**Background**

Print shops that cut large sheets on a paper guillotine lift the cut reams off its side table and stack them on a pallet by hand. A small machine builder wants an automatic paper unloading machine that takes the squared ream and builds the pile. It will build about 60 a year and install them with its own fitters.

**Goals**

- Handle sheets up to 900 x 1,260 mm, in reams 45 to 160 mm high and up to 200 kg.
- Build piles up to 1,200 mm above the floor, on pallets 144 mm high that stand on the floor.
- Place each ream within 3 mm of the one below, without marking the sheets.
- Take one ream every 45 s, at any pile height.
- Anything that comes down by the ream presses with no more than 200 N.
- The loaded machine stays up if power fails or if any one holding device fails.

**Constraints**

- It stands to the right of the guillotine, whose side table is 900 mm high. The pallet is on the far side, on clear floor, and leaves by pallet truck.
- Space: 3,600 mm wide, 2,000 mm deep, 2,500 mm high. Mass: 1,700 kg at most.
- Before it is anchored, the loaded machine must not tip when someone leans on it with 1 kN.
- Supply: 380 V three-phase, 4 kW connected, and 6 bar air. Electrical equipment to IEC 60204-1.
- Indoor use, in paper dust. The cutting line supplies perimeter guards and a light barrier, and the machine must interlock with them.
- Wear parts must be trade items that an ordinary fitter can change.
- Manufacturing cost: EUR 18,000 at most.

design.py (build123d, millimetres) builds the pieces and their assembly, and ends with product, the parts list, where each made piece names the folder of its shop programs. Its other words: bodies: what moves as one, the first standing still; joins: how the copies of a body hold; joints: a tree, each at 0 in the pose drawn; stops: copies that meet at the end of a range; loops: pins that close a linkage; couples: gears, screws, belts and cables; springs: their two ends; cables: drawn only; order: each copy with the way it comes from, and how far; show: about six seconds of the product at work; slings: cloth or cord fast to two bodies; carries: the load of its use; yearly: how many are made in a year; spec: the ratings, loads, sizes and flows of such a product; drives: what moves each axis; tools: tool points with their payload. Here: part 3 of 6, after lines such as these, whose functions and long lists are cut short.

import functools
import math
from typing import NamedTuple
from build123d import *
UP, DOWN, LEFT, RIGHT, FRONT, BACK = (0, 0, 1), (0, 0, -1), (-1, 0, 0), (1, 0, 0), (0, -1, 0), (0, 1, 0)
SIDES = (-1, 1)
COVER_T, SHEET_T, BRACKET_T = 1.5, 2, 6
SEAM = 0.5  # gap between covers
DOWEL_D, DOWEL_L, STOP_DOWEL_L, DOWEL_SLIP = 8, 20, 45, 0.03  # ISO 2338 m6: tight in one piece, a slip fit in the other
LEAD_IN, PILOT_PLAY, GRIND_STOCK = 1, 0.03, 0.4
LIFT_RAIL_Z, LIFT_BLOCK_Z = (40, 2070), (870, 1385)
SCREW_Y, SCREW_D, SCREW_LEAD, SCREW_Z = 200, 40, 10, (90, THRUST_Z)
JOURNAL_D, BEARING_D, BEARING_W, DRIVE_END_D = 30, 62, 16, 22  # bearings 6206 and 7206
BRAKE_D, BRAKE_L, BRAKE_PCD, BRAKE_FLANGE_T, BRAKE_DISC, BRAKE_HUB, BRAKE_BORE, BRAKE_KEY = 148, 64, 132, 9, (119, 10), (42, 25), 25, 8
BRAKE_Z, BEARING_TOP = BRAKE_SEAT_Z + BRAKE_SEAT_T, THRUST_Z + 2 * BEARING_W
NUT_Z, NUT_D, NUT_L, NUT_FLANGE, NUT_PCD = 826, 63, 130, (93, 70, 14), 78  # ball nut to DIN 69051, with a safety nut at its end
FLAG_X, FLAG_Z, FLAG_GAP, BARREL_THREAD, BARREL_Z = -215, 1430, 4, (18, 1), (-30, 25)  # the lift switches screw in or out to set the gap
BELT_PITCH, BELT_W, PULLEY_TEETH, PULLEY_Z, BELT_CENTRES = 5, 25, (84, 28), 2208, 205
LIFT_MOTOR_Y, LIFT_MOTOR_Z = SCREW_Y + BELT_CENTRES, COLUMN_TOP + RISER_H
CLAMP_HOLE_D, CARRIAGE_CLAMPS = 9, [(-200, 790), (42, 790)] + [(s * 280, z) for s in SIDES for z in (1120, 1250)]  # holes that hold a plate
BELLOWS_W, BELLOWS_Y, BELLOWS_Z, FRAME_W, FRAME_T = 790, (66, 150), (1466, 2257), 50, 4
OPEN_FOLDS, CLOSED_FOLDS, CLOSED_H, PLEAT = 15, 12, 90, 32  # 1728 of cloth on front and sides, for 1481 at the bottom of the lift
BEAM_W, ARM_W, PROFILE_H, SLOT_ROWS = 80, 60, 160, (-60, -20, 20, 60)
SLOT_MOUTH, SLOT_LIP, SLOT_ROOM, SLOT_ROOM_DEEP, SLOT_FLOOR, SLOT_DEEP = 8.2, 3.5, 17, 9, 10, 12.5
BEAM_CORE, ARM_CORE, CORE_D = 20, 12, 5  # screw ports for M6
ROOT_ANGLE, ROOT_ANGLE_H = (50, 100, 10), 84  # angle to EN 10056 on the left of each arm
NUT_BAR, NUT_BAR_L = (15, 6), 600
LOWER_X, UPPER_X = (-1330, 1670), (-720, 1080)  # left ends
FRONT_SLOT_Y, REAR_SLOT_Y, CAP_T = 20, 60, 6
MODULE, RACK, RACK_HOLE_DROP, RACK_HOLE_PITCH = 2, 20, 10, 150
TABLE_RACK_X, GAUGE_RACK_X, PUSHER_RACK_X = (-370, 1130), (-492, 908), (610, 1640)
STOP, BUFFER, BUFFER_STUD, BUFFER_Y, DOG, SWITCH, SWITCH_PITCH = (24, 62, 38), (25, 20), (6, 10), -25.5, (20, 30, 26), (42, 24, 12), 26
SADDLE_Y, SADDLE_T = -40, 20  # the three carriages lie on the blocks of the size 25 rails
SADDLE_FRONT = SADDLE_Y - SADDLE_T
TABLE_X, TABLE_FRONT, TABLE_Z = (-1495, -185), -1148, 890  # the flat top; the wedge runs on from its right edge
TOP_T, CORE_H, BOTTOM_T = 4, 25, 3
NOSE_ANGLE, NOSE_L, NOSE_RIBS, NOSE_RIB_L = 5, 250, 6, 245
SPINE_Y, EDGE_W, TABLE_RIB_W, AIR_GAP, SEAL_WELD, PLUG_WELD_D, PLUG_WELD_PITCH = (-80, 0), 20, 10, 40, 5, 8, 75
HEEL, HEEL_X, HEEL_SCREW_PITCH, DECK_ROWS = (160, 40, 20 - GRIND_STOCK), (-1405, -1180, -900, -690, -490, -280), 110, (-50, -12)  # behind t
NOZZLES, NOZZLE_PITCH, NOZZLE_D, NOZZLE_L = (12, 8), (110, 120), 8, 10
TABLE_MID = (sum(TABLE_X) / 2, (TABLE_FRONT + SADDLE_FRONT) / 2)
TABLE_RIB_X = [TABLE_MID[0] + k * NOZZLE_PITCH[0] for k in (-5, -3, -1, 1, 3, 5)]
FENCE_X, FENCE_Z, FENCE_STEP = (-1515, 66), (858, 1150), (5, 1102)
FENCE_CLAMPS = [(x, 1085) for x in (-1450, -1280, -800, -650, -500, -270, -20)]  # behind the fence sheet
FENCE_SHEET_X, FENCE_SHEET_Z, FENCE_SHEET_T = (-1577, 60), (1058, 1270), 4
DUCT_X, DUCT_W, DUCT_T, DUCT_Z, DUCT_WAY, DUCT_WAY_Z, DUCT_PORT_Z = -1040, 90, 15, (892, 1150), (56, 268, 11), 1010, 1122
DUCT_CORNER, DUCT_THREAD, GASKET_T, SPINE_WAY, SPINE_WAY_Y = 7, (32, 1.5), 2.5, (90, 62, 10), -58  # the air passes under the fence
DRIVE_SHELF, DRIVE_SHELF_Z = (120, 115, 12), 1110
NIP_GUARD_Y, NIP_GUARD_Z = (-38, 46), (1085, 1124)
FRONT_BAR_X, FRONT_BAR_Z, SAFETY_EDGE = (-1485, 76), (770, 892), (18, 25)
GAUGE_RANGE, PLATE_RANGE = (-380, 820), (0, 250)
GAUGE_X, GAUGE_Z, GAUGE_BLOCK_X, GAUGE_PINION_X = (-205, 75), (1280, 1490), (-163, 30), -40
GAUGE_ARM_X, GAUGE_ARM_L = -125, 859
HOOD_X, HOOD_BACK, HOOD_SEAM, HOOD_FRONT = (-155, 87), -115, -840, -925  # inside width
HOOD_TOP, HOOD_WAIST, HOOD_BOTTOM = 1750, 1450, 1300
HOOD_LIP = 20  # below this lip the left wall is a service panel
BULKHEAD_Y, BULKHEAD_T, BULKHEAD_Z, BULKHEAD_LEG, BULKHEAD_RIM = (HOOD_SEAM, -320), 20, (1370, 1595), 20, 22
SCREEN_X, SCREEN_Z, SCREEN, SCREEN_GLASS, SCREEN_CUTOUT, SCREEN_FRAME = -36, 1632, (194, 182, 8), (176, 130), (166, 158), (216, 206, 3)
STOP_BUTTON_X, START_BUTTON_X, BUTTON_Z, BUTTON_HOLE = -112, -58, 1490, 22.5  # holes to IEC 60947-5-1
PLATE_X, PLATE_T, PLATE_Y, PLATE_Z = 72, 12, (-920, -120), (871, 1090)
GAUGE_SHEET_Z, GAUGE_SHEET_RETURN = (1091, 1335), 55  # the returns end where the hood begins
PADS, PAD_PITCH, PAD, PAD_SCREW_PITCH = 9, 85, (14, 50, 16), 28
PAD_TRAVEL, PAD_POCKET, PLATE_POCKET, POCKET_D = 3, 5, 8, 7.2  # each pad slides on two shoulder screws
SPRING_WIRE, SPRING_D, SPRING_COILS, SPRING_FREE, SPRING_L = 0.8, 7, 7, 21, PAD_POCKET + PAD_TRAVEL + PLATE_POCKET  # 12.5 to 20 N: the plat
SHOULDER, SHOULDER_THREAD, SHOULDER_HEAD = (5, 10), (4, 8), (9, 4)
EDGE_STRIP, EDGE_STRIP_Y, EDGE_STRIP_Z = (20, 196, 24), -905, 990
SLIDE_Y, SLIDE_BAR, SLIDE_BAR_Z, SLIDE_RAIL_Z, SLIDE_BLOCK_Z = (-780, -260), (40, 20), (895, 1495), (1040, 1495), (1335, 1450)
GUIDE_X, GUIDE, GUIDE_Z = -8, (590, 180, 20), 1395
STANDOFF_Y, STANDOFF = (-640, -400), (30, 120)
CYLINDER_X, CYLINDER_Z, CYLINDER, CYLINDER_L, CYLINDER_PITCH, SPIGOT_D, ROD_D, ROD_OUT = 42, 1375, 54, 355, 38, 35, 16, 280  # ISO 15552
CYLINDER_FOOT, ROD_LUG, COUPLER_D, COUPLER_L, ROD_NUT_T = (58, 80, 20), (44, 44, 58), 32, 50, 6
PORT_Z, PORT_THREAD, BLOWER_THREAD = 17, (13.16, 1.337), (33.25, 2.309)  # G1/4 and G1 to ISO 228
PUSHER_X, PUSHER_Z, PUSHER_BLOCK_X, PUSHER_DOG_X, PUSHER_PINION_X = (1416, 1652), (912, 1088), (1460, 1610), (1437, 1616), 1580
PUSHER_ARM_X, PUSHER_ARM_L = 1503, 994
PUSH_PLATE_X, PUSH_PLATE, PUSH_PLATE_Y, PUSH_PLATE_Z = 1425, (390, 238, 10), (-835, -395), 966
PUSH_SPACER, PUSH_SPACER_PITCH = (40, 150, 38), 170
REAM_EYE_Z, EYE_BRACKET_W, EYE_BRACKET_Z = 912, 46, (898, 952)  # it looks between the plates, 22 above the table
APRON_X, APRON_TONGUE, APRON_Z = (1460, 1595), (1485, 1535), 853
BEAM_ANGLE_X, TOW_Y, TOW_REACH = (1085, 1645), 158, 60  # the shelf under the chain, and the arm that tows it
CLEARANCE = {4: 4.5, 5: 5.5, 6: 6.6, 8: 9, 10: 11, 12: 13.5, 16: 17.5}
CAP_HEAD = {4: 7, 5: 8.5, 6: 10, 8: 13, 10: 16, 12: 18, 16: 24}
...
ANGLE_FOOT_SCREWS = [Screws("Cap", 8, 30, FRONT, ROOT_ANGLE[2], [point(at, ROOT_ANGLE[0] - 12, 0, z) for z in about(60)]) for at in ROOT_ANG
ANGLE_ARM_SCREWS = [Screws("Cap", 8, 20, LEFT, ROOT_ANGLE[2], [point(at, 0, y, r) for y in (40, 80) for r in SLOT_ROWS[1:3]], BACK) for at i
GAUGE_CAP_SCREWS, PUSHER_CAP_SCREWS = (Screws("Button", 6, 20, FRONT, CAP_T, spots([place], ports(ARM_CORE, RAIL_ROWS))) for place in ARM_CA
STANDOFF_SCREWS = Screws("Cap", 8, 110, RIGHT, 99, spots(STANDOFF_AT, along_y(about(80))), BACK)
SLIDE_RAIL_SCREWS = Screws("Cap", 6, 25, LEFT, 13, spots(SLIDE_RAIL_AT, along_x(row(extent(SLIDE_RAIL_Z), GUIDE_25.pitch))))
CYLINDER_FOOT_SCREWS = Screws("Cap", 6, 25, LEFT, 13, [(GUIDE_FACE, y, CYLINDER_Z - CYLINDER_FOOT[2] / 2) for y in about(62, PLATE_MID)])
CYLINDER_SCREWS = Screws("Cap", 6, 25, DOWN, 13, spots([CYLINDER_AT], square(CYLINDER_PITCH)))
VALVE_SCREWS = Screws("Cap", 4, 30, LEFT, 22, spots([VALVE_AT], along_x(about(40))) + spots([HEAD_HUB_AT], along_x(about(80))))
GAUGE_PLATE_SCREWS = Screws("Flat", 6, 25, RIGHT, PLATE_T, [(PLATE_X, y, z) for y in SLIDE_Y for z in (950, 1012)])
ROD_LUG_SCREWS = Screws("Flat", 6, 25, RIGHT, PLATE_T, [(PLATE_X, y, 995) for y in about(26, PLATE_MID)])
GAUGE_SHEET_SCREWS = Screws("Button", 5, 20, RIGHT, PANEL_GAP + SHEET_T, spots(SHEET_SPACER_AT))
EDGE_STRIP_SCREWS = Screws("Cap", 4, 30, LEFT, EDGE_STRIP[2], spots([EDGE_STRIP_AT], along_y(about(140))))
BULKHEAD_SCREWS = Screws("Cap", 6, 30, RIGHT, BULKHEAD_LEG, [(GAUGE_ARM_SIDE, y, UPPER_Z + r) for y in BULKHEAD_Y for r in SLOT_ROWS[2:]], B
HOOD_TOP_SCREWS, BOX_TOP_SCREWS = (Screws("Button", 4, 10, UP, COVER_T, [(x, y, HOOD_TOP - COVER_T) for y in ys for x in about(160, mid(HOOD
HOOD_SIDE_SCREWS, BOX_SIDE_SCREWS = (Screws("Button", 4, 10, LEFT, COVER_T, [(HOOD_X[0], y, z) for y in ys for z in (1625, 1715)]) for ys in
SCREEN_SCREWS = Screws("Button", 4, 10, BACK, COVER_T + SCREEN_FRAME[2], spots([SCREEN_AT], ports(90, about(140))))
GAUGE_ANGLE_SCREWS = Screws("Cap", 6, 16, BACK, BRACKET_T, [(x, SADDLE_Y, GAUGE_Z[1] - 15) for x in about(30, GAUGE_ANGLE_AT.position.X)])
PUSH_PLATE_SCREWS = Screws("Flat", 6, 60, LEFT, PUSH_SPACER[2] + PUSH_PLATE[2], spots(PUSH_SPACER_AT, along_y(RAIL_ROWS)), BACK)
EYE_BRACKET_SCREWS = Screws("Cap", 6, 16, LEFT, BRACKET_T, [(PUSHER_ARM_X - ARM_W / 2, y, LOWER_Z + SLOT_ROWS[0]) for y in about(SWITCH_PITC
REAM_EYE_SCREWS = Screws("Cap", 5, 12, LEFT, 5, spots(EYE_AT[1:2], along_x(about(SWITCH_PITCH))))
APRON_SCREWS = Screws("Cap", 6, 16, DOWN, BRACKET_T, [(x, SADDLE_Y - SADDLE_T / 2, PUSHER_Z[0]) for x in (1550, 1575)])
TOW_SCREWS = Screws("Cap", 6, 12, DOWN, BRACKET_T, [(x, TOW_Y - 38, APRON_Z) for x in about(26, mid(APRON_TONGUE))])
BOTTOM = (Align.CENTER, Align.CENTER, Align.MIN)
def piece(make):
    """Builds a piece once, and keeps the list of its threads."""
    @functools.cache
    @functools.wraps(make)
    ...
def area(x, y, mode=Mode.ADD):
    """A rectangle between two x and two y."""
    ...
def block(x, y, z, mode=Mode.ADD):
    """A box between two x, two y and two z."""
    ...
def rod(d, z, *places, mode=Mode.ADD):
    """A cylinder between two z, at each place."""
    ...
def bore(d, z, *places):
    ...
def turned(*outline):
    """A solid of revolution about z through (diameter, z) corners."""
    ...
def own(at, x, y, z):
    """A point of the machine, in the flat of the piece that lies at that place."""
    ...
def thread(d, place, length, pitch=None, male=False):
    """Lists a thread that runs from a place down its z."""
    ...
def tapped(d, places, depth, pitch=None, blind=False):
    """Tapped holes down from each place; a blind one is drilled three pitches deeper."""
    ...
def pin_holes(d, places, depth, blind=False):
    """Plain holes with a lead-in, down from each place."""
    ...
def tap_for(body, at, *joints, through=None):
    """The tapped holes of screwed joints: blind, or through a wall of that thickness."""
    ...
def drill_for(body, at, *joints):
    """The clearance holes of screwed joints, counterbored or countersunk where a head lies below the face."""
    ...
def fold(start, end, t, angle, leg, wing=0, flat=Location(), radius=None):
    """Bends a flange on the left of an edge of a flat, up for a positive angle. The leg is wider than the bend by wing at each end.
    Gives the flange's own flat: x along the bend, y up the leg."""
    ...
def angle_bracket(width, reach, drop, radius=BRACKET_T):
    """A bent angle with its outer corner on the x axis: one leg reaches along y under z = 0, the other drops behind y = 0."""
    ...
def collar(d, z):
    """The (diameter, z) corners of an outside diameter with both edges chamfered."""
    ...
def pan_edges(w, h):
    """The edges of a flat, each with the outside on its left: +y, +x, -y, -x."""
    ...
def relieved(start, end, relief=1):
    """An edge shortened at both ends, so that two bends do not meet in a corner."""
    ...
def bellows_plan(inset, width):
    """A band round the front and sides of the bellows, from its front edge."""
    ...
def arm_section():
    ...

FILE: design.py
# ---------------------------------------------------------------- table
@piece
def make_table_top():
    with BuildPart() as top:  # it runs on under the fence and its heels
        with BuildSketch():
            area(about(TABLE_L), (-TABLE_D / 2, SPINE_Y[1] - TABLE_MID[1]))
            with Locations(own(TOP_AT, *point(GASKET_AT, y=DUCT_WAY[2] / 2))):
                RectangleRounded(DUCT_WAY[0], DUCT_WAY[2], 2, mode=Mode.SUBTRACT)
        extrude(amount=TOP_T)
        fold((TABLE_L / 2, TABLE_D / 2 - SEAM), (TABLE_L / 2, -TABLE_D / 2), TOP_T, -NOSE_ANGLE, NOSE_L, radius=5)
        bore(NOZZLE_D, (0, TOP_T), *[own(TOP_AT, *place.position) for place in NOZZLE_AT])
        drill_for(top, TOP_AT, DECK_SCREWS, MARK_SCREWS)
    return top.part


@piece
def make_table_bottom():
    with BuildPart() as skin:  # set in from the frame for a sealing weld, and plug-welded to the ribs
        block((SEAL_WELD - TABLE_L / 2, TABLE_L / 2 + NOSE_RIB_L), (SEAL_WELD - TABLE_D / 2, SPINE_Y[0] + SEAL_WELD - TABLE_MID[1]), (0, BOTTOM_T))
        bore(PLUG_WELD_D, (0, BOTTOM_T), *[(x - TABLE_MID[0], y) for x in TABLE_RIB_X for y in row(TABLE_D, PLUG_WELD_PITCH, 80)])
        bore(PLUG_WELD_D, (0, BOTTOM_T), *[own(BOTTOM_AT, *point(rib, NOSE_RIB_L / 2 + x, 0, TABLE_RIB_W / 2)) for rib in NOSE_RIB_AT[1:-1] for x in row(NOSE_RIB_L, PLUG_WELD_PITCH)])
    return skin.part


@piece
def make_table_spine():
    with BuildPart() as spine:
        block([x - DUCT_X for x in TABLE_X], [y - SPINE_WAY_Y for y in SPINE_Y], about(CORE_H))
        with BuildSketch(Plane.XY.offset(CORE_H / 2)):  # air way, open to the front
            RectangleRounded(*SPINE_WAY[:2], DUCT_CORNER)
        extrude(amount=-SPINE_WAY[2], mode=Mode.SUBTRACT)
        drill_for(spine, SPINE_AT, DECK_SCREWS)
    return spine.part


@piece
def make_table_edge_bar():
    with BuildPart() as bar:
        Box(TABLE_L, EDGE_W, CORE_H)
        tap_for(bar, TABLE_EDGE_AT, FRONT_BAR_SCREWS, MARK_SCREWS)
    return bar.part


@piece
def make_table_end_bar():
    with BuildPart() as bar:
        block(about(EDGE_W), (-BAY_L, 0), about(CORE_H))
    return bar.part


@piece
def make_table_rib():
    with BuildPart() as rib:  # it stops short of the front, where the air passes from bay to bay
        block(about(TABLE_RIB_W), (AIR_GAP - BAY_L, 0), about(CORE_H))
    return rib.part


@piece
def make_nose_rib():
    with BuildPart() as rib:  # the two skins are welded together across its tip
        with BuildSketch():
            Polygon((0, 0), (NOSE_RIB_L, 0), (NOSE_RIB_L, CORE_H - NOSE_RIB_L * math.tan(math.radians(NOSE_ANGLE))), (0, CORE_H), align=None)
        extrude(amount=TABLE_RIB_W)
        tap_for(rib, NOSE_RIB_AT[-1], FRONT_BAR_SCREWS, through=TABLE_RIB_W)
    return rib.part


@piece
def make_fence_heel():
    with BuildPart() as heel:  # heels and fence are ground as one foot after welding
        Box(*HEEL, align=BOTTOM)
        tap_for(heel, HEEL_AT[0], DECK_SCREWS, through=HEEL[2])
    return heel.part


FENCE_FOOT = ((0, TABLE_X[1] + 2 - FENCE_X[0]), (0, TABLE_Z - FENCE_Z[0]))  # it stands on the flat, and reaches down behind the wedge


@piece
def make_fence_plate():
    step_x, step_z = own(FENCE_AT, FENCE_STEP[0], 0, FENCE_STEP[1])
    with BuildPart() as fence:
        with BuildSketch():
            area((0, extent(FENCE_X)), (0, step_z))
            area((0, step_x), (0, extent(FENCE_Z)))
            area(*FENCE_FOOT, Mode.SUBTRACT)
        extrude(amount=SADDLE_T)
        bore(CLAMP_HOLE_D, (0, SADDLE_T), *[own(FENCE_AT, x, 0, z) for x, z in FENCE_CLAMPS])
        drill_for(fence, FENCE_AT, TABLE_BLOCK_SCREWS, TABLE_DOG_SCREWS, DRIVE_SHELF_SCREWS)
        tap_for(fence, FENCE_AT, DECK_SCREWS, DUCT_SCREWS, FENCE_SHEET_SCREWS, TABLE_ANGLE_SCREWS, NOSE_EYE_SCREWS)
    return fence.part


@piece
def make_fence_sheet():
    with BuildPart() as sheet:
        with BuildSketch():
            RectangleRounded(extent(FENCE_SHEET_X), extent(FENCE_SHEET_Z), 3)
        extrude(amount=FENCE_SHEET_T)
        drill_for(sheet, FENCE_SHEET_AT, FENCE_SHEET_SCREWS)
    return sheet.part


@piece
def make_air_duct():
    floor = DUCT_T - DUCT_WAY[2]
    with BuildPart() as duct:
        block(about(DUCT_W), [z - DUCT_WAY_Z for z in DUCT_Z], (0, DUCT_T))
        with BuildSketch(Plane.XY.offset(floor)):
            RectangleRounded(*DUCT_WAY[:2], DUCT_CORNER)
        extrude(amount=DUCT_WAY[2], mode=Mode.SUBTRACT)
        tapped(DUCT_THREAD[0], [Pos(*own(DUCT_AT, *ELBOW_AT.position), floor)], floor, DUCT_THREAD[1])
        drill_for(duct, DUCT_AT, DUCT_SCREWS)
    return duct.part


@piece
def make_duct_gasket():
    with BuildPart() as gasket:  # the duct's open end squeezes it by a fifth
        with BuildSketch():
            area(about(DUCT_W), (0, DUCT_T + 5))
            area(about(DUCT_WAY[0]), (0, DUCT_WAY[2]), Mode.SUBTRACT)
        extrude(amount=GASKET_T)
    return gasket.part


@piece
def make_drive_shelf():
    front = SADDLE_Y - DRIVE_SHELF_AT.position.Y
    with BuildPart() as shelf:
        block(about(DRIVE_SHELF[0]), (front, front + DRIVE_SHELF[1]), (0, DRIVE_SHELF[2]))
        pilot_bore(GEAR_80.pilot, DRIVE_SHELF[2], (0, 0))
        tap_for(shelf, DRIVE_SHELF_AT, REDUCER_SCREWS[0], through=DRIVE_SHELF[2])
        tap_for(shelf, DRIVE_SHELF_AT, DRIVE_SHELF_SCREWS, *NIP_GUARD_SCREWS)
    return shelf.part


@piece
def make_nip_guard():
    with BuildPart() as guard:  # one on each side keeps fingers from the table's pinion
        with BuildSketch():
            RectangleRounded(extent(NIP_GUARD_Y), extent(NIP_GUARD_Z), 3)
        extrude(amount=SHEET_T)
        drill_for(guard, NIP_GUARD_AT[1], NIP_GUARD_SCREWS[1])
    return guard.part


def pilot_bore(d, t, centre):
    """An H7 seat through a plate, with a lead-in at the top."""
    with Locations(centre):
        add(turned((0, 0), (d, 0), (d, t - LEAD_IN / 2), (d + LEAD_IN, t), (0, t)), mode=Mode.SUBTRACT)


@piece
def make_front_bar():
    length = extent(FRONT_BAR_X)
    with BuildPart() as bar:
        block(about(length), (2 * SHEET_T, extent(FRONT_BAR_Z)), (0, SHEET_T))
        fold((length / 2, 2 * SHEET_T), (-length / 2, 2 * SHEET_T), SHEET_T, -90, SAFETY_EDGE[0])
        drill_for(bar, FRONT_BAR_AT, FRONT_BAR_SCREWS)
    return bar.part


@piece
def make_table_angle():
    with BuildPart() as bracket:
        angle_bracket(width=54, reach=TABLE_ANGLE_AT.position.Y - SADDLE_FRONT - 1, drop=132)
        drill_for(bracket, TABLE_ANGLE_AT, TABLE_ANGLE_SCREWS)
        tap_for(bracket, TABLE_ANGLE_AT, TABLE_CHAIN_SCREWS[1], through=BRACKET_T)
    return bracket.part


# ---------------------------------------------------------------- gauge head
@piece
def make_gauge_carriage():
    with BuildPart() as plate:
        Box(extent(GAUGE_X), extent(GAUGE_Z), SADDLE_T, align=BOTTOM)
        pilot_bore(GEAR_60.pilot, SADDLE_T, own(GAUGE_CARRIAGE_AT, *REDUCER_AT[1].position))
        bore(CORE_D, (0, SADDLE_T), *[own(GAUGE_CARRIAGE_AT, *pin.position) for pin in PIN_AT[:2]])
        drill_for(plate, GAUGE_CARRIAGE_AT, GAUGE_BLOCK_SCREWS, GAUGE_DOG_SCREWS, GAUGE_ROOT_SCREWS)
        tap_for(plate, GAUGE_CARRIAGE_AT, REDUCER_SCREWS[1], GAUGE_ANGLE_SCREWS, ANGLE_FOOT_SCREWS[0], through=SADDLE_T)
    return plate.part


def arm(length, at, *joints):
    with BuildPart() as bar:
        extrude(arm_section(), length)
        tap_for(bar, at, *joints, through=30)
    return bar.part


@piece
def make_gauge_arm():
    return arm(GAUGE_ARM_L, GAUGE_ARM_AT, GAUGE_ROOT_SCREWS, GAUGE_CAP_SCREWS)


@piece
def make_root_angle():
    foot, leg, t = ROOT_ANGLE
    with BuildPart() as angle:
        block((0, foot), (0, t), about(ROOT_ANGLE_H))
        block((0, t), (0, leg), about(ROOT_ANGLE_H))
        drill_for(angle, ROOT_ANGLE_AT[0], ANGLE_FOOT_SCREWS[0], ANGLE_ARM_SCREWS[0])
    return angle.part


@piece
def make_arm_cap():
    with BuildPart() as cap:
        with BuildSketch():
            RectangleRounded(ARM_W, PROFILE_H, 3)
        extrude(amount=CAP_T)
        drill_for(cap, ARM_CAP_AT[0], GAUGE_CAP_SCREWS)
    return cap.part


@piece
def make_guide_plate():
    with BuildPart() as plate:
        Box(*GUIDE, align=BOTTOM)
        drill_for(plate, GUIDE_AT, SLIDE_BLOCK_SCREWS, STANDOFF_SCREWS, CYLINDER_FOOT_SCREWS)
        tap_for(plate, GUIDE_AT, VALVE_SCREWS)
    return plate.part


@piece
def make_standoff():
    with BuildPart() as standoff:
        Box(*STANDOFF, GUIDE_X - GAUGE_ARM_SIDE, align=BOTTOM)
        drill_for(standoff, STANDOFF_AT[0], STANDOFF_SCREWS)
    return standoff.part


@piece
def make_cylinder_foot():
    length, width, t = CYLINDER_FOOT
    with BuildPart() as foot:
        block((GUIDE_FACE - CYLINDER_X, GUIDE_FACE - CYLINDER_X + length), about(width), (-t, 0))
        pilot_bore(SPIGOT_D, t, (0, 0, -t))
        drill_for(foot, CYLINDER_AT, CYLINDER_SCREWS)
        tap_for(foot, CYLINDER_AT, CYLINDER_FOOT_SCREWS)
    return foot.part


@piece
def make_rod_lug():
    face = PLATE_X - CYLINDER_X
    with BuildPart() as lug:
        block((face - ROD_LUG[0], face), about(ROD_LUG[1]), (-ROD_LUG[2], 0))
        tapped(12, [Location()], 22, 1.25, blind=True)
        tap_for(lug, ROD_LUG_AT, ROD_LUG_SCREWS)
    return lug.part


@piece
def make_slide_bar():
    with BuildPart() as bar:
        Box(SLIDE_BAR[0], extent(SLIDE_BAR_Z), SLIDE_BAR[1], align=BOTTOM)
        tap_for(bar, SLIDE_BAR_AT[0], SLIDE_RAIL_SCREWS, GAUGE_PLATE_SCREWS, GAUGE_SHEET_SCREWS, through=SLIDE_BAR[1])
    return bar.part


@piece
def make_gauge_plate():
    with BuildPart() as plate:
        with BuildSketch():
            RectangleRounded(extent(PLATE_Y), extent(PLATE_Z), 3)
        extrude(amount=PLATE_T)
        drill_for(plate, GAUGE_PLATE_AT, GAUGE_PLATE_SCREWS, ROD_LUG_SCREWS)
        tap_for(plate, GAUGE_PLATE_AT, EDGE_STRIP_SCREWS, through=PLATE_T)
        tapped(SHOULDER_THREAD[0], [GAUGE_PLATE_AT.inverse() * place for place in SHOULDER_AT], SHOULDER_THREAD[1] + 2, blind=True)
        pin_holes(POCKET_D, [GAUGE_PLATE_AT.inverse() * facing(DOWN, point(pad, z=PAD_TRAVEL)) for pad in PAD_AT], PLATE_POCKET, blind=True)
    return plate.part


@piece
def make_gauge_sheet():
    w, h, top = extent(PLATE_Y) - 4 * SHEET_T, extent(GAUGE_SHEET_Z), HOOD_BOTTOM - mid(GAUGE_SHEET_Z)
    with BuildPart() as sheet:
        Box(w, h, SHEET_T, align=BOTTOM)
        fold((w / 2, top), (w / 2, -h / 2), SHEET_T, -90, GAUGE_SHEET_RETURN)
        fold((-w / 2, -h / 2), (-w / 2, top), SHEET_T, -90, GAUGE_SHEET_RETURN)
        drill_for(sheet, GAUGE_SHEET_AT, GAUGE_SHEET_SCREWS)
    return sheet.part

@piece
def make_gauge_pad():
    guides = along_y(about(PAD_SCREW_PITCH))
    with BuildPart() as pad:
        block(about(PAD[0]), about(PAD[1]), (-PAD[2], 0))
        bore(SHOULDER[0] + 0.2, (-PAD[2], 0), *guides)
        bore(SHOULDER_HEAD[0] + 1, (-PAD[2], PAD_TRAVEL - SHOULDER[1]), *guides)
        bore(POCKET_D, (-PAD_POCKET, 0))
    return pad.part


@piece
def make_pad_spring():
    with BuildPart() as spring:
        rod(SPRING_D, (0, SPRING_L))
        bore(SPRING_D - 2 * SPRING_WIRE, (0, SPRING_L))
    return spring.part


@piece
def make_edge_strip():
    with BuildPart() as strip:
        Box(*EDGE_STRIP, align=BOTTOM)
        drill_for(strip, EDGE_STRIP_AT, EDGE_STRIP_SCREWS)
    return strip.part


@piece
def make_bulkhead():
    w, h, leg = extent(HOOD_X), HOOD_TOP - COVER_T - BULKHEAD_Z[1], GAUGE_ARM_SIDE - mid(HOOD_X)
    with BuildPart() as bulkhead:
        with BuildSketch() as outline:
            area(about(w), (0, h))
            fillet(outline.vertices(), 4)
            area((leg, leg + BULKHEAD_LEG), (-extent(BULKHEAD_Z), 0))
            with Locations((0, h / 2)):  # cable way
                RectangleRounded(w - 2 * BULKHEAD_RIM, h - 2 * BULKHEAD_RIM, 12, mode=Mode.SUBTRACT)
        extrude(amount=BULKHEAD_T)
        drill_for(bulkhead, BULKHEAD_AT[0], BULKHEAD_SCREWS)
        tap_for(bulkhead, BULKHEAD_AT[0], HOOD_TOP_SCREWS, HOOD_SIDE_SCREWS, BOX_TOP_SCREWS, BOX_SIDE_SCREWS)
    return bulkhead.part


@piece
def make_hood():
    bend = 2 * COVER_T
    half, length, nose = extent(HOOD_X) / 2 - COVER_T, HOOD_BACK - HOOD_SEAM, HOOD_BACK - HOOD_FRONT - bend
    waist, hem = HOOD_TOP - HOOD_WAIST - bend + SEAM, HOOD_TOP - HOOD_BOTTOM - bend
    with BuildPart() as hood:
        block((-half, half), (0, length), (0, COVER_T))
        fold((-half, 0), (-half, length), COVER_T, -90, HOOD_LIP - bend)
        wall = fold((half, length), (half, 0), COVER_T, -90, hem)
        with Locations(wall):  # the right wall runs on under the screen box
            block((length, nose), (waist, hem), (0, COVER_T))
        fold((nose, hem), (nose, waist), COVER_T, -90, HOOD_X[1], flat=wall)
        drill_for(hood, HOOD_AT, HOOD_TOP_SCREWS)
    return hood.part


@piece
def make_hood_side():
    with BuildPart() as panel:
        block((0, HOOD_BACK - HOOD_SEAM), (0, HOOD_TOP - HOOD_LIP - SEAM - HOOD_WAIST), (0, COVER_T))
        drill_for(panel, HOOD_SIDE_AT, HOOD_SIDE_SCREWS)
    return panel.part


@piece
def make_screen_box():
    w, h, leg = extent(HOOD_X) - 2 * COVER_T, HOOD_TOP - HOOD_WAIST - 4 * COVER_T, HOOD_SEAM - HOOD_FRONT - 2 * COVER_T - SEAM
    top, right, _, left = pan_edges(w, h)
    with BuildPart() as box:
        with BuildSketch():
            Rectangle(w, h)
            with Locations(own(SCREEN_BOX_AT, *SCREEN_AT.position)):
                RectangleRounded(*SCREEN_CUTOUT, 2, mode=Mode.SUBTRACT)
        extrude(amount=COVER_T)
        for edge in (top, right, left):
            fold(*relieved(*edge), COVER_T, -90, leg, wing=2.3)
        fold((40, -h / 2), (1 - w / 2, -h / 2), COVER_T, -90, 20)  # the gauge sheet rises beside this flange
        bore(BUTTON_HOLE, (0, COVER_T), *[own(SCREEN_BOX_AT, *place.position) for place in BUTTON_AT])
        drill_for(box, SCREEN_BOX_AT, BOX_TOP_SCREWS, BOX_SIDE_SCREWS, SCREEN_SCREWS)
    return box.part


@piece
def make_screen_frame():
    with BuildPart() as frame:
        with BuildSketch():
            RectangleRounded(*SCREEN_FRAME[:2], 6)
            RectangleRounded(*SCREEN_CUTOUT, 2, mode=Mode.SUBTRACT)
        extrude(amount=SCREEN_FRAME[2])
        drill_for(frame, SCREEN_FRAME_AT, SCREEN_SCREWS)
    return frame.part


@piece
def make_gauge_angle():
    with BuildPart() as bracket:
        angle_bracket(width=50, reach=95, drop=GAUGE_ANGLE_AT.position.Z - GAUGE_Z[1] + 30)
        block((25, 100), (30, 95), (-BRACKET_T, 0))  # roof over the cables where they turn into the hood
        drill_for(bracket, GAUGE_ANGLE_AT, GAUGE_ANGLE_SCREWS)
        tap_for(bracket, GAUGE_ANGLE_AT, GAUGE_CHAIN_SCREWS[1], through=BRACKET_T)
    return bracket.part


# ---------------------------------------------------------------- pusher
@piece
def make_pusher_carriage():
    with BuildPart() as plate:
        Box(extent(PUSHER_X), extent(PUSHER_Z), SADDLE_T, align=BOTTOM)
        pilot_bore(GEAR_60.pilot, SADDLE_T, own(PUSHER_CARRIAGE_AT, *REDUCER_AT[2].position))
        bore(CORE_D, (0, SADDLE_T), *[own(PUSHER_CARRIAGE_AT, *pin.position) for pin in PIN_AT[2:]])
        drill_for(plate, PUSHER_CARRIAGE_AT, PUSHER_BLOCK_SCREWS, PUSHER_DOG_SCREWS, PUSHER_ROOT_SCREWS)
        tap_for(plate, PUSHER_CARRIAGE_AT, REDUCER_SCREWS[2], ANGLE_FOOT_SCREWS[1], through=SADDLE_T)
        tap_for(plate, PUSHER_CARRIAGE_AT, APRON_SCREWS)
    return plate.part


@piece
def make_pusher_arm():
    return arm(PUSHER_ARM_L, PUSHER_ARM_AT, PUSHER_ROOT_SCREWS, PUSHER_CAP_SCREWS)


@piece
def make_pusher_plate():
    with BuildPart() as plate:
        with BuildSketch():
            RectangleRounded(*PUSH_PLATE[:2], 6)
        extrude(amount=PUSH_PLATE[2])
        drill_for(plate, PUSH_PLATE_AT[0], PUSH_PLATE_SCREWS)
    return plate.part


@piece
def make_pusher_spacer():
    with BuildPart() as spacer:
        Box(*PUSH_SPACER, align=BOTTOM)
        drill_for(spacer, PUSH_SPACER_AT[0], PUSH_PLATE_SCREWS)
    return spacer.part


@piece
def make_eye_bracket():
    with BuildPart() as bracket:
        with BuildSketch():
            RectangleRounded(EYE_BRACKET_W, extent(EYE_BRACKET_Z), 3)
        extrude(amount=BRACKET_T)
        drill_for(bracket, EYE_BRACKET_AT, EYE_BRACKET_SCREWS)
        tap_for(bracket, EYE_BRACKET_AT, REAM_EYE_SCREWS, through=BRACKET_T)
    return bracket.part


@piece
def make_pusher_apron():
    w, t = extent(APRON_X), BRACKET_T
    drop = PUSHER_Z[0] - APRON_Z - 3 * t
    with BuildPart() as apron:  # its tongue passes under the beam to the tow arm
        block(about(w), (-6, SADDLE_T), (0, t))
        web = fold((w / 2, -6), (-w / 2, -6), t, -90, drop)
        fold((APRON_X[1] - APRON_TONGUE[1], drop), (APRON_X[1] - APRON_TONGUE[0], drop), t, -90, TOW_Y - SADDLE_FRONT, flat=web)
        drill_for(apron, APRON_AT, APRON_SCREWS, TOW_SCREWS)
    return apron.part


@piece
def make_tow_arm():
    width, bend, height = extent(APRON_TONGUE), 2 * BRACKET_T, TOW_ARM_AT.position.Z - APRON_Z
    with BuildPart() as tow:
        web = angle_bracket(width, TOW_REACH, height - bend)
        fold((0, height - 2 * bend), (width, height - 2 * bend), BRACKET_T, -90, TOW_REACH - bend, flat=web)
        tap_for(tow, TOW_ARM_AT, PUSHER_CHAIN_SCREWS[1], TOW_SCREWS, through=BRACKET_T)
    return tow.part


# ---------------------------------------------------------------- standard parts
def hexagon(across, z, mode=Mode.ADD):
    with BuildSketch(Plane.XY.offset(z[0])) as outline:
        RegularPolygon(across / 2, 6, major_radius=False)
    extrude(outline.sketch, extent(z), mode=mode)


def stud(d, length, pitch=None):
    """A male thread down from z = 0."""
    rod(d, (-length, 0))
    thread(d, Location(), length, pitch, male=True)


@functools.cache
def make_screw(kind, d, length):
    with BuildPart() as screw:
        shank = [(0, -length), (d - 1.2, -length), (d, 0.6 - length)]
        if kind == "Cap":
            add(turned(*shank, (d, 0), (CAP_HEAD[d], 0), (CAP_HEAD[d], d), (0, d)))
            hexagon(KEY[d], (0.45 * d, d), Mode.SUBTRACT)
        elif kind == "Button":
            add(turned(*shank, (d, 0), (BUTTON_HEAD[d], 0), (0.9 * BUTTON_HEAD[d], 0.22 * d), (0.45 * BUTTON_HEAD[d], 0.55 * d), (0, 0.55 * d)))
            hexagon(0.6 * d, (0.15 * d, 0.55 * d), Mode.SUBTRACT)
        elif kind == "Flat":
            add(turned(*shank, (d, -(FLAT_HEAD - 1) * d / 2), (FLAT_HEAD * d, 0), (0, 0)))
            hexagon(0.6 * d, (-0.4 * d, 0), Mode.SUBTRACT)
        elif kind == "Set":
            add(turned(*shank, (d, 0), (0, 0)))
            hexagon(d / 2, (-0.45 * d, 0), Mode.SUBTRACT)
        else:
            add(turned(*shank, (d, 0), (0, 0)))
            hexagon(CAP_HEAD[d], (0, 10))
    return screw.part


def screws(kind, d, length):
    return [seat * make_screw(kind, d, length) for seat in seats_of(f"{kind} screw M{d}x{length}")]


@functools.cache
def make_nut(d, across, height):
    with BuildPart() as nut:
        hexagon(across, (0, height))
        bore(d, (0, height))
    return nut.part


@functools.cache
def make_slot_nut(d):
    with BuildPart() as nut:
        block(about(18), about(NUT_BAR[0]), (-SLOT_LIP - NUT_BAR[1], -SLOT_LIP))
        block(about(18), about(SLOT_MOUTH - 0.4), (-SLOT_LIP, -0.5))
        block(about(18), about(SLOT_FLOOR + 1), (1.5 - SLOT_DEEP, -SLOT_LIP))
        bore(d, (-SLOT_DEEP, 0))
    return nut.part


def make_spring_pin_pin():
    with BuildPart() as pin:
        with Locations((0, 0, -SPRING_PIN_L / 2)):
            Cylinder(SPRING_PIN_D / 2, SPRING_PIN_L)
            chamfer(pin.edges().filter_by(GeomType.CIRCLE), SPRING_PIN_CHAMFER, 0.5 * SPRING_PIN_WALL)
            Cylinder(SPRING_PIN_D / 2 - SPRING_PIN_WALL, SPRING_PIN_L, mode=Mode.SUBTRACT)
        with Locations((0, -SPRING_PIN_D / 2, -SPRING_PIN_L / 2)):
            Box(SPRING_PIN_SLOT, SPRING_PIN_D, SPRING_PIN_L, mode=Mode.SUBTRACT)
    return pin.part


@functools.cache
def make_dowel(length):
    with BuildPart() as pin:
        rod(DOWEL_D + 0.012, (0, length))
        chamfer(pin.edges().filter_by(GeomType.CIRCLE), 0.8)
    return pin.part


@piece
def make_shoulder_screw():
    top = SHOULDER[1] + SHOULDER_HEAD[1]
    with BuildPart() as screw:
        stud(*SHOULDER_THREAD)
        rod(SHOULDER[0], (0, SHOULDER[1]))
        rod(SHOULDER_HEAD[0], (SHOULDER[1], top))
        hexagon(2.5, (top - 2, top), Mode.SUBTRACT)
    return screw.part


def rail_section(guide, play=0):
    w, waist, h = guide.rail_w / 2 + play, 0.36 * guide.rail_w + play, guide.rail_h
    half = [(w, -play), (w, 0.45 * h), (waist, 0.58 * h), (waist, 0.68 * h), (w, 0.8 * h), (w, 0.95 * h + play), (w - 0.05 * h, h + play)]
    with BuildSketch(Plane.YZ) as section:
        Polygon(*half, *[(-y, z) for y, z in half[::-1]], align=None)
    return section.sketch


def rail(guide, length):
    with BuildPart() as bar:
        extrude(rail_section(guide), length / 2, both=True)
        with Locations(*[(x, 0, guide.rail_h) for x in row(length, guide.pitch)]):
            CounterBoreHole(math.ceil(CLEARANCE[guide.screw]) / 2, COUNTERBORE[guide.screw] / 2, guide.sink)
    return bar.part


def guide_block(guide):
    with BuildPart() as runner:
        block(about(guide.steel_l), about(guide.block_w), (guide.gap, guide.height))
        block(about(guide.block_l), about(guide.block_w - 1.5), (guide.gap, guide.height - 2))  # end caps with wipers
        extrude(rail_section(guide, 0.15), guide.block_l / 2, both=True, mode=Mode.SUBTRACT)
        tapped(guide.thread, [Pos(x, y, guide.height) for x, y in square(guide.holes)], guide.deep)
    return runner.part


@piece
def make_lift_rail():
    return rail(GUIDE_45, extent(LIFT_RAIL_Z))


@piece
def make_lift_block():
    return guide_block(GUIDE_45)


@piece
def make_lower_rail():
    return rail(GUIDE_25, extent(LOWER_X))


@piece
def make_upper_rail():
    return rail(GUIDE_25, extent(UPPER_X))


@piece
def make_slide_rail():
    return rail(GUIDE_25, extent(SLIDE_RAIL_Z))


@piece
def make_guide_block():
    return guide_block(GUIDE_25)


def keyseat(d, key, z):
    """The seat of a parallel key to DIN 6885 on the +x side of a shaft."""
    block((d / 2 - KEY_DEPTHS[key][0], d), about(key), about(KEY_L, z), Mode.SUBTRACT)


def keyway(d, key, z):
    """The bore of a hub, with its keyway."""
    bore(d, z)
    block((0, d / 2 + KEY_DEPTHS[key][1] + 0.3), about(key), z, Mode.SUBTRACT)


def keyed_bore(d, key, z, hub, screw_z):
    """A keyed bore, and the thread of its set screw."""
    keyway(d, key, z)
    tapped(5, [facing(LEFT, (-hub / 2, 0, screw_z))], (hub - d) / 2 + 0.5)


@functools.cache
def make_key(key):
    with BuildPart() as bar:
        block((-KEY_DEPTHS[key][0], KEY_DEPTHS[key][1]), about(key), about(KEY_L))
    return bar.part


LOCK_NUT, CIRCLIP, BRAKE_CLIP, PULLEY_KEY = (45, 12), (36, 28.6, 1.5), (31, 23.9, 1.2), 6


@piece
def make_ball_screw():
    length, nut, hub, seat = (z - SCREW_Z[0] for z in (SCREW_Z[1], BEARING_TOP - 3, BRAKE_Z + BRAKE_FLANGE_T, PULLEY_Z))
    top, groove, k5 = seat + 42, -BEARING_W - CIRCLIP[2] - 0.1, JOURNAL_D + 0.01
    clip = (hub + BRAKE_HUB[1], hub + BRAKE_HUB[1] + BRAKE_CLIP[2] + 0.1)
    with BuildPart() as screw:  # the ball track is left off
        add(turned((0, -21), (JOURNAL_D, -21), (JOURNAL_D, groove), (CIRCLIP[1], groove), (CIRCLIP[1], -BEARING_W), (k5, -BEARING_W), (k5, 0), (SCREW_D, 0),
                   (SCREW_D, length), (k5, length), (k5, nut - 1), (JOURNAL_D, nut), (JOURNAL_D, hub),
                   (BRAKE_BORE, hub), (BRAKE_BORE, clip[0]), (BRAKE_CLIP[1], clip[0]), (BRAKE_CLIP[1], clip[1]), (BRAKE_BORE, clip[1]),
                   (BRAKE_BORE, seat - LEAD_IN / 2), (BRAKE_BORE - LEAD_IN, seat),
                   (DRIVE_END_D, seat), (DRIVE_END_D, top - LEAD_IN), (DRIVE_END_D - 2 * LEAD_IN, top), (0, top)))
        keyseat(BRAKE_BORE, BRAKE_KEY, hub + BRAKE_HUB[1] / 2)
        keyseat(DRIVE_END_D, PULLEY_KEY, seat + PULLEY_KEY_Z)
        thread(JOURNAL_D, Pos(0, 0, hub), hub - nut, 1.5, male=True)
    return screw.part


@piece
def make_screw_brake():
    with BuildPart() as body:  # flange, armature and coil body are drawn as one, released
        add(turned((BRAKE_HUB[0] + 1, 0), *collar(BRAKE_D, (0, BRAKE_L)), (BRAKE_HUB[0] + 1, BRAKE_L)))
        bore(BRAKE_DISC[0] + 2, about(BRAKE_DISC[1] + 0.3, BRAKE_FLANGE_T + BRAKE_DISC[1] / 2))
        bore(6.4, (0, BRAKE_L), *[own(BRAKE_AT, *spot.position) for spot in BRAKE_SCREWS.spots])
    return body.part


@piece
def make_brake_disc():
    with BuildPart() as disc:
        for d, length in (BRAKE_DISC, BRAKE_HUB):
            rod(d, (BRAKE_FLANGE_T, BRAKE_FLANGE_T + length))
        keyway(BRAKE_BORE, BRAKE_KEY, (0, BRAKE_L))
    return disc.part


@piece
def make_ball_nut():
    flange, flats, t = NUT_FLANGE
    with BuildPart() as nut:
        rod(flange, (-t, 0))
        block(about(flange), about(flats), (-t, 0), Mode.INTERSECT)
        rod(NUT_D - PILOT_PLAY, (0, NUT_L - t))
        chamfer(nut.edges().sort_by(Axis.Z)[-1], LEAD_IN)
        bore(SCREW_D + 0.1, (-t, NUT_L))
        drill_for(nut, BALL_NUT_AT, BALL_NUT_SCREWS)
    return nut.part


@functools.cache
def make_ring(outside, inside, height):
    with BuildPart() as ring:
        rod(outside, (0, height))
        bore(inside, (0, height))
    return ring.part


@functools.cache
def make_bearing_ring(seat, play):
    """One ring of a bearing, from its seat to the row of balls, which is drawn as one with the inner ring."""
    land, race, side = 41 + 2 * play, 50 + 2 * play, 4 - play
    with BuildPart() as ring:
        add(turned((seat, 0), (land, 0), (land, side), (race, side), (race, BEARING_W - side), (land, BEARING_W - side), (land, BEARING_W), (seat, BEARING_W)))
    return ring.part


def make_circlip(outside, inside, t):
    with BuildPart() as clip:
        add(make_ring(outside, inside, t))
        block((0, outside), about(4), (0, t), Mode.SUBTRACT)
    return clip.part


@piece
def make_shaft_nut():
    with BuildPart() as nut:
        rod(LOCK_NUT[0], (0, LOCK_NUT[1]))
        with Locations((0, 0, -1)):  # it bears on the inner ring only
            add(make_ring(LOCK_NUT[0], SCREW_D, 2), mode=Mode.SUBTRACT)
        with PolarLocations(LOCK_NUT[0] / 2, 4):
            block(about(4), about(5), (0, LOCK_NUT[1]), Mode.SUBTRACT)
        tapped(JOURNAL_D, [Pos(0, 0, LOCK_NUT[1])], LOCK_NUT[1], 1.5)
    return nut.part


PULLEY_D = [teeth * BELT_PITCH / math.pi - 1.14 for teeth in PULLEY_TEETH]  # over the teeth of an HTD 5M pulley
PULLEY_RIM, PULLEY_L, BELT_T = 1.5, 38, 1.7


def pulley(teeth, d, shaft):
    face = BELT_W + 2
    with BuildPart() as wheel:
        with BuildSketch(Plane.XY.offset(PULLEY_RIM)):
            Circle(d / 2)
            with PolarLocations(d / 2 - 0.5, teeth):
                Circle(1.55, mode=Mode.SUBTRACT)
        extrude(amount=face)
        for z in (0, PULLEY_RIM + face):
            rod(d + 6, (z, z + PULLEY_RIM))
        rod(shaft + 16, (0, PULLEY_L))
        keyed_bore(shaft, PULLEY_KEY, (0, PULLEY_L), shaft + 16, PULLEY_SCREW_Z)
    return wheel.part


@piece
def make_screw_pulley():
    return pulley(PULLEY_TEETH[0], PULLEY_D[0], DRIVE_END_D)


@piece
def make_motor_pulley():
    return pulley(PULLEY_TEETH[1], PULLEY_D[1], SERVO_1500.shaft)


@piece
def make_lift_belt():
    lean = math.asin((PULLEY_D[0] - PULLEY_D[1]) / 2 / BELT_CENTRES)
    with BuildPart() as belt:  # its teeth are left off
        with BuildSketch(Plane.XY.offset(PULLEY_RIM + 1)):
            for grow, mode in ((BELT_T, Mode.ADD), (0, Mode.SUBTRACT)):
                wheels = [(d / 2 + grow, y) for d, y in zip(PULLEY_D, (0, BELT_CENTRES))]
                span = [(r * math.cos(lean), y + r * math.sin(lean)) for r, y in wheels]
                Polygon(*span, *[(-x, y) for x, y in span[::-1]], align=None, mode=mode)
                for r, y in wheels:
                    with Locations((0, y)):
                        Circle(r, mode=mode)
        extrude(amount=BELT_W)
    return belt.part


PLUG, PLUG_Z, PILOT_L, ROTOR_L = (20, 14, 20), (45, 15), 3, 50  # power and encoder sockets, from a motor's rear end


def servo_case(servo):
    half = servo.flange / 2
    with BuildPart() as case:
        with BuildSketch(Plane.XY.offset(-servo.length)) as section:
            Rectangle(servo.flange, servo.flange)
            with Locations(*square(servo.flange)):  # room for the flange screws
                notch = servo.flange - servo.pcd / math.sqrt(2) + CAP_HEAD[servo.screw] + 5
                RectangleRounded(notch, notch, 4, mode=Mode.SUBTRACT)
        extrude(amount=servo.length)
        with BuildSketch():
            RectangleRounded(servo.flange, servo.flange, 4)
        extrude(amount=-servo.lip)
        rod(servo.pilot, (0, PILOT_L))
        for z in PLUG_Z:
            block(about(PLUG[0]), (half, half + PLUG[1]), about(PLUG[2], z - servo.length))
        bore(CLEARANCE[servo.screw], (-servo.lip, 0), *corners(servo.pcd))
        bore(servo.shaft + 0.2, (-ROTOR_L - 0.2, PILOT_L))
    return case.part


def servo_rotor(servo, key_z=None):
    with BuildPart() as rotor:  # only the shaft is drawn; the rest of the rotor is weighed with the case
        rod(servo.shaft, (-ROTOR_L, servo.shaft_l))
        chamfer(rotor.edges().sort_by(Axis.Z)[-1], LEAD_IN / 2)
        if key_z:
            keyseat(servo.shaft, PULLEY_KEY, key_z)
    return rotor.part


@piece
def make_lift_motor():
    return servo_case(SERVO_1500)


@piece
def make_lift_rotor():
    return servo_rotor(SERVO_1500, PULLEY_Z + PULLEY_KEY_Z - LIFT_MOTOR_Z)


@piece
def make_table_motor():
    return servo_case(SERVO_750)


@piece
def make_table_rotor():
    return servo_rotor(SERVO_750)


@piece
def make_arm_motor():
    return servo_case(SERVO_400)


@piece
def make_arm_rotor():
    return servo_rotor(SERVO_400)


class Reducer(NamedTuple):
    gear: Gear
    servo: Servo
    seat: Location  # of the motor
    hub_l: float
    stub: float  # length of the output shaft inside the housing


ANGLE_REDUCER = Reducer(GEAR_80, SERVO_750, ANGLE_INPUT, ELBOW_REACH - GEAR_80.shaft / 2 - 1, ELBOW_RISE + 20)
STRAIGHT_REDUCER = Reducer(GEAR_60, SERVO_400, STRAIGHT_INPUT, 40, GEAR_L - 41)


def reducer_housing(reducer):
    gear, servo = reducer.gear, reducer.servo
    with BuildPart() as housing:
        with BuildSketch():
            RectangleRounded(gear.flange, gear.flange, 5)
        extrude(amount=-GEAR_FLANGE_T)
        rod(gear.pilot - PILOT_PLAY, (0, gear.nose))
        rod(gear.body, (GEAR_FLANGE_T - GEAR_L, 0))
        if reducer is ANGLE_REDUCER:  # the bevel stage and its neck
            rod(gear.body, (-ELBOW_RISE - gear.body / 2, 0))
            rod(gear.pilot, (0, ELBOW_REACH), reducer.seat)
        with BuildSketch(Plane(reducer.seat)):
            RectangleRounded(servo.flange, servo.flange, 4)
        extrude(amount=GEAR_FLANGE_T)
        bore(servo.pilot, (0, PILOT_L + 0.5), reducer.seat)
        bore(HUB_D + 0.2, (0, reducer.hub_l + 1), reducer.seat)
        bore(7, (-SET_SCREW_L, gear.body / 2), reducer.seat * on_shaft(servo.shaft, HUB_SCREW_Z))  # way in for the hub's set screw
        bore(gear.shaft + 0.2, (-reducer.stub - 0.2, gear.nose))
        bore(CLEARANCE[6], (-GEAR_FLANGE_T, 0), *corners(gear.pcd))
        tapped(servo.screw, [reducer.seat * facing(DOWN, (x, y, 0)) for x, y in corners(servo.pcd)], GEAR_FLANGE_T)
    return housing.part


def reducer_input(reducer):
    with BuildPart() as hub:
        rod(HUB_D, (PILOT_L + 2, reducer.hub_l - 6))
        rod(12, (PILOT_L + 2, reducer.hub_l + 0.5))  # first pinion
        bore(reducer.servo.shaft, (0, reducer.servo.shaft_l + 1))
        tapped(5, [facing(LEFT, (-HUB_D / 2, 0, HUB_SCREW_Z))], (HUB_D - reducer.servo.shaft) / 2 + 0.5)
    return hub.part


def reducer_output(reducer):
    gear = reducer.gear
    with BuildPart() as shaft:
        rod(gear.shaft, (-reducer.stub, gear.shaft_l))
        chamfer(shaft.edges().sort_by(Axis.Z)[-1], LEAD_IN / 2)
        keyseat(gear.shaft, gear.key, gear.shaft_l - KEY_SETBACK)
    return shaft.part


@piece
def make_table_reducer():
    return reducer_housing(ANGLE_REDUCER)


@piece
def make_table_reducer_input():
    return reducer_input(ANGLE_REDUCER)


@piece
def make_table_reducer_output():
    return reducer_output(ANGLE_REDUCER)


@piece
def make_arm_reducer():
    return reducer_housing(STRAIGHT_REDUCER)


@piece
def make_arm_reducer_input():
    return reducer_input(STRAIGHT_REDUCER)


@piece
def make_arm_reducer_output():
    return reducer_output(STRAIGHT_REDUCER)


PRESSURE_ANGLE, BACKLASH = math.radians(20), 0.15


def pinion(gear):
    r = gear.teeth * MODULE / 2
    base, root, hub = r * math.cos(PRESSURE_ANGLE), r - 1.25 * MODULE, gear.shaft + 16

    def flank(radius):
        roll = math.acos(min(base / radius, 1))
        half = (math.pi * MODULE / 2 - BACKLASH) / (2 * r) + math.tan(PRESSURE_ANGLE) - PRESSURE_ANGLE - math.tan(roll) + roll
        return radius * math.cos(half), radius * math.sin(half)

    with BuildSketch() as tooth:
        with BuildLine():
            ThreePointArc(flank(base), flank(r), flank(r + MODULE))
            Polyline(flank(r + MODULE), (flank(r + MODULE)[0], 0), (root - 1, 0), flank(root - 1), flank(base))
        make_face()
        mirror(about=Plane.XZ)
    with BuildPart() as wheel:
        with BuildSketch():
            Circle(root)
            with PolarLocations(0, gear.teeth):
                add(tooth.sketch)
        extrude(amount=PINION_W, dir=DOWN)
        rod(hub, (-PINION_W - PINION_HUB, 0))
        keyed_bore(gear.shaft, gear.key, (-PINION_W - PINION_HUB, 0), hub, -PINION_W - PINION_HUB / 2)
    return wheel.part


@piece
def make_table_pinion():
    return pinion(GEAR_80)


@piece
def make_arm_pinion():
    return pinion(GEAR_60)


def rack(span):
    """A rack along x with its pitch line on y = 0 and a tooth gap at x = 0."""
    pitch, slope, root = math.pi * MODULE, math.tan(PRESSURE_ANGLE), -1.25 * MODULE
    teeth = [((k + 0.5) * pitch + s * (pitch / 4 - y * slope), y) for k in range(int(extent(span) // pitch)) for s, y in ((-1, root), (-1, MODULE), (1, MODULE), (1, root))]
    with BuildPart() as bar:
        with BuildSketch():
            Polygon((0, MODULE - RACK), (extent(span), MODULE - RACK), (extent(span), root), *teeth[::-1], (0, root), align=None)
        extrude(amount=RACK)
        with Locations(*[(x, y, RACK) for x, y in rack_holes(span)]):
            CounterBoreHole(CLEARANCE[6] / 2, COUNTERBORE[6] / 2, RACK - TABLE_RACK_SCREWS.grip)
    return bar.part


@piece
def make_table_rack():
    return rack(TABLE_RACK_X)


@piece
def make_gauge_rack():
    return rack(GAUGE_RACK_X)


@piece
def make_pusher_rack():
    return rack(PUSHER_RACK_X)


def chain_link(chain, end=False):
    """A link from its eyes at x = 0 to its pins one pitch on; the chain bends toward +y. An end link has a floor with two screw holes."""
    pitch, r, half, play = chain.pitch, chain.height / 2, chain.width / 2, 0.2
    cheek, bar = (12, 3.5) if chain.width > 100 else (6, 2)
    swing = r * math.sin(math.radians(max(chain.bend))) + 1
    with BuildPart() as link:
        with BuildSketch(Plane.XY.offset(half - cheek)):
            with Locations((pitch / 2, 0)):
                SlotCenterToCenter(pitch, chain.height)
        extrude(amount=cheek)
        for x, z in ((0, (half - cheek / 2 - play / 2, half)), (pitch, (half - cheek, half - cheek / 2 + play / 2))):  # half laps
            bore(chain.height + 1, z, (x, 0))
            block(about(2 * swing, x), about(chain.height), z, Mode.SUBTRACT)
        rod(r / 2, (half - cheek, half), (pitch, 0))
        bore(r / 2 + play, (half - cheek, half))
        mirror(about=Plane.XY)
        across = about(chain.width - 2 * cheek)
        if end:
            block(about(32, pitch / 2), (-r - 1, CHAIN_FLOOR_T - r - 1), across)
            bore(CLEARANCE[5], (0, CHAIN_FLOOR_T), *[facing(BACK, hole) for hole in chain.holes()])
        else:
            for s in SIDES:
                block(about(0.4 * pitch, pitch / 2), about(bar, s * (r - bar / 2)), across)
    return link.part


@piece
def make_lift_chain_link():
    return chain_link(LIFT_CHAIN)


@piece
def make_lift_chain_end():
    return chain_link(LIFT_CHAIN, end=True)


@piece
def make_table_chain_link():
    return chain_link(TABLE_CHAIN)

@piece
def make_table_chain_end():
    return chain_link(TABLE_CHAIN, end=True)


@piece
def make_small_chain_link():
    return chain_link(GAUGE_CHAIN)


@piece
def make_small_chain_end():
    return chain_link(GAUGE_CHAIN, end=True)


@piece
def make_bellows():
    rises = [CLOSED_H / CLOSED_FOLDS / 2] * CLOSED_FOLDS + [(extent(BELLOWS_Z) - CLOSED_H) / OPEN_FOLDS / 2] * OPEN_FOLDS
    creases = [(0, 0)]
    for rise in rises:  # the lowest folds lie closed under the weight of the rest
        creases += [(creases[-1][0] + rise, math.sqrt(PLEAT ** 2 - rise ** 2)), (creases[-1][0] + 2 * rise, 0)]
    with BuildPart() as bellows:
        for z, inset in creases:
            with BuildSketch(Plane.XY.offset(z)):
                bellows_plan(inset, 4)
        loft(ruled=True)
    return bellows.part


@piece
def make_bellows_frame():
    with BuildPart() as frame:
        with BuildSketch():
            bellows_plan(0, FRAME_W)
        extrude(amount=FRAME_T)
        tapped(BELLOWS_TOP_SCREWS.d, [Pos(x, y, FRAME_T) for x, y in BELLOWS_HOLES], FRAME_T)
    return frame.part


@piece
def make_buffer():
    with BuildPart() as buffer:
        add(turned((0, 0), (BUFFER[0], 0), (BUFFER[0] - 2, BUFFER[1]), (0, BUFFER[1])))
        stud(*BUFFER_STUD)
    return buffer.part


@piece
def make_sensor():
    with BuildPart() as sensor:
        Box(*SWITCH, align=BOTTOM)
        fillet(sensor.edges().filter_by(Axis.Z), 2)
        drill_for(sensor, SWITCH_AT[0], SWITCH_SCREWS)
    return sensor.part


@piece
def make_lift_switch():
    with BuildPart() as barrel:
        rod(BARREL_THREAD[0], BARREL_Z)
        thread(BARREL_THREAD[0], Pos(0, 0, BARREL_Z[1]), extent(BARREL_Z), BARREL_THREAD[1], male=True)
    return barrel.part


@piece
def make_barrel_nut():
    with BuildPart() as nut:
        hexagon(24, (0, 4))
        tapped(BARREL_THREAD[0], [Pos(0, 0, 4)], 4, BARREL_THREAD[1])
    return nut.part


@piece
def make_pile_sensor():
    with BuildPart() as sensor:  # its head is turned 45 degrees, toward the right side of the pile
        add(make_sensor())
        rod(10, (0, 12), Pos(0, 3, 5) * Rot(-45, 0, 0))
    return sensor.part


@piece
def make_air_nozzle():
    with BuildPart() as nozzle:  # the ball and its spring are left out
        add(turned((3, -NOZZLE_L), (NOZZLE_D - 1, -NOZZLE_L), (NOZZLE_D + 0.04, 1 - NOZZLE_L), (NOZZLE_D + 0.04, 0), (3, 0)))
    return nozzle.part


HOSE_D, HOSE_BORE, ELBOW_W, ELBOW_Z, ELBOW_L = 28, 25, 38, 24, 50


@piece
def make_hose_elbow():
    with BuildPart() as elbow:
        block(about(ELBOW_W), about(ELBOW_W), (0, ELBOW_Z + ELBOW_W / 2))
        rod(DUCT_THREAD[0], (-8, 0))
        rod(HOSE_D, (0, ELBOW_L), facing(RIGHT, (0, 0, ELBOW_Z)))
        bore(HOSE_BORE, (-8, ELBOW_Z + HOSE_BORE / 2 + 1))
        bore(HOSE_BORE - 1, (0, ELBOW_L), facing(RIGHT, (0, 0, ELBOW_Z)))
        thread(DUCT_THREAD[0], Location(), 8, DUCT_THREAD[1], male=True)
    return elbow.part


@piece
def make_gland_nut():
    floor = DUCT_T - DUCT_WAY[2]
    with BuildPart() as nut:
        hexagon(36, (-floor - 3, -floor))
        tapped(DUCT_THREAD[0], [Pos(0, 0, -floor)], 3, DUCT_THREAD[1])
    return nut.part


@piece
def make_hose_clip():
    with BuildPart() as clip:
        rod(HOSE_D + 1.6, (-14, -5))
        block((HOSE_D / 2 - 1, HOSE_D / 2 + 9), about(18), (-15, -4))
        bore(HOSE_D, (-15, -4))
    return clip.part


@piece
def make_safety_edge():
    with BuildPart() as edge:
        block(about(extent(FRONT_BAR_X)), about(SAFETY_EDGE[0]), (-SAFETY_EDGE[1], 0))
        fillet(edge.edges().filter_by(Axis.X).group_by(Axis.Z)[0], 6)
    return edge.part


CYLINDER_CAP, REED_Z = 34, (90, 300)  # the lower switch sees the plate resting on the table


@piece
def make_cylinder():
    with BuildPart() as barrel:
        block(about(CYLINDER - 3), about(CYLINDER - 3), (0, CYLINDER_L))
        for z in (0, CYLINDER_L - CYLINDER_CAP):
            block(about(CYLINDER), about(CYLINDER), (z, z + CYLINDER_CAP))
        fillet(barrel.edges().filter_by(Axis.Z), 5)
        for z in REED_Z:  # reed switches
            block(about(6), (-CYLINDER / 2 - 2, 0), about(28, z))
        rod(SPIGOT_D, (-CYLINDER_FOOT[2], 0))
        rod(16, (0, 25), facing(FRONT, (0, -CYLINDER / 2, CYLINDER_L - PORT_Z)))  # silencer: the cap end only breathes, so the plate sinks by its weight
        tapped(PORT_THREAD[0], [CYLINDER_AT.inverse() * CHECK_VALVE_AT], 11, PORT_THREAD[1])
        bore(ROD_D + 0.1, (-CYLINDER_FOOT[2], CYLINDER_CAP))
        bore(40, (CYLINDER_CAP, CYLINDER_L - CYLINDER_CAP))
        tapped(6, [facing(DOWN, (x, y, 0)) for x, y in square(CYLINDER_PITCH)], 16)
    return barrel.part


@piece
def make_piston_rod():
    with BuildPart() as piston:
        rod(39.9, (CYLINDER_CAP, CYLINDER_L - CYLINDER_CAP - extent(PLATE_RANGE)))
        rod(ROD_D, (-ROD_OUT, CYLINDER_CAP))
        rod(12, (-ROD_OUT - 24, -ROD_OUT))
        thread(12, Pos(0, 0, -ROD_OUT), 24, 1.25, male=True)
    return piston.part


@piece
def make_rod_coupler():
    with BuildPart() as coupler:  # its floating stud is drawn as one with the body
        rod(COUPLER_D, (-COUPLER_L, -18))
        hexagon(19, (-18, 0))
        rod(12, (-COUPLER_L - 24, -COUPLER_L))
        tapped(12, [Location()], 22, 1.25)
        thread(12, Pos(0, 0, -COUPLER_L), 24, 1.25, male=True)
    return coupler.part


VALVE, CHECK_VALVE, HUB, HUB_SOCKET_L = (70, 30, 22), (28, 24, 30), (170, 30, 22), 20
HUB_SOCKETS = row(HUB[0], 20)


@piece
def make_valve():
    with BuildPart() as valve:
        Box(*VALVE, align=BOTTOM)
        block(about(VALVE[0] + 80), about(22), (1, VALVE[2]))  # a coil at each end
        drill_for(valve, VALVE_AT, VALVE_SCREWS)
    return valve.part


@piece
def make_check_valve():
    with BuildPart() as valve:  # it traps the air under the piston until its pilot line opens it
        Box(*CHECK_VALVE, align=BOTTOM)
        stud(PORT_THREAD[0], 8, PORT_THREAD[1])
    return valve.part
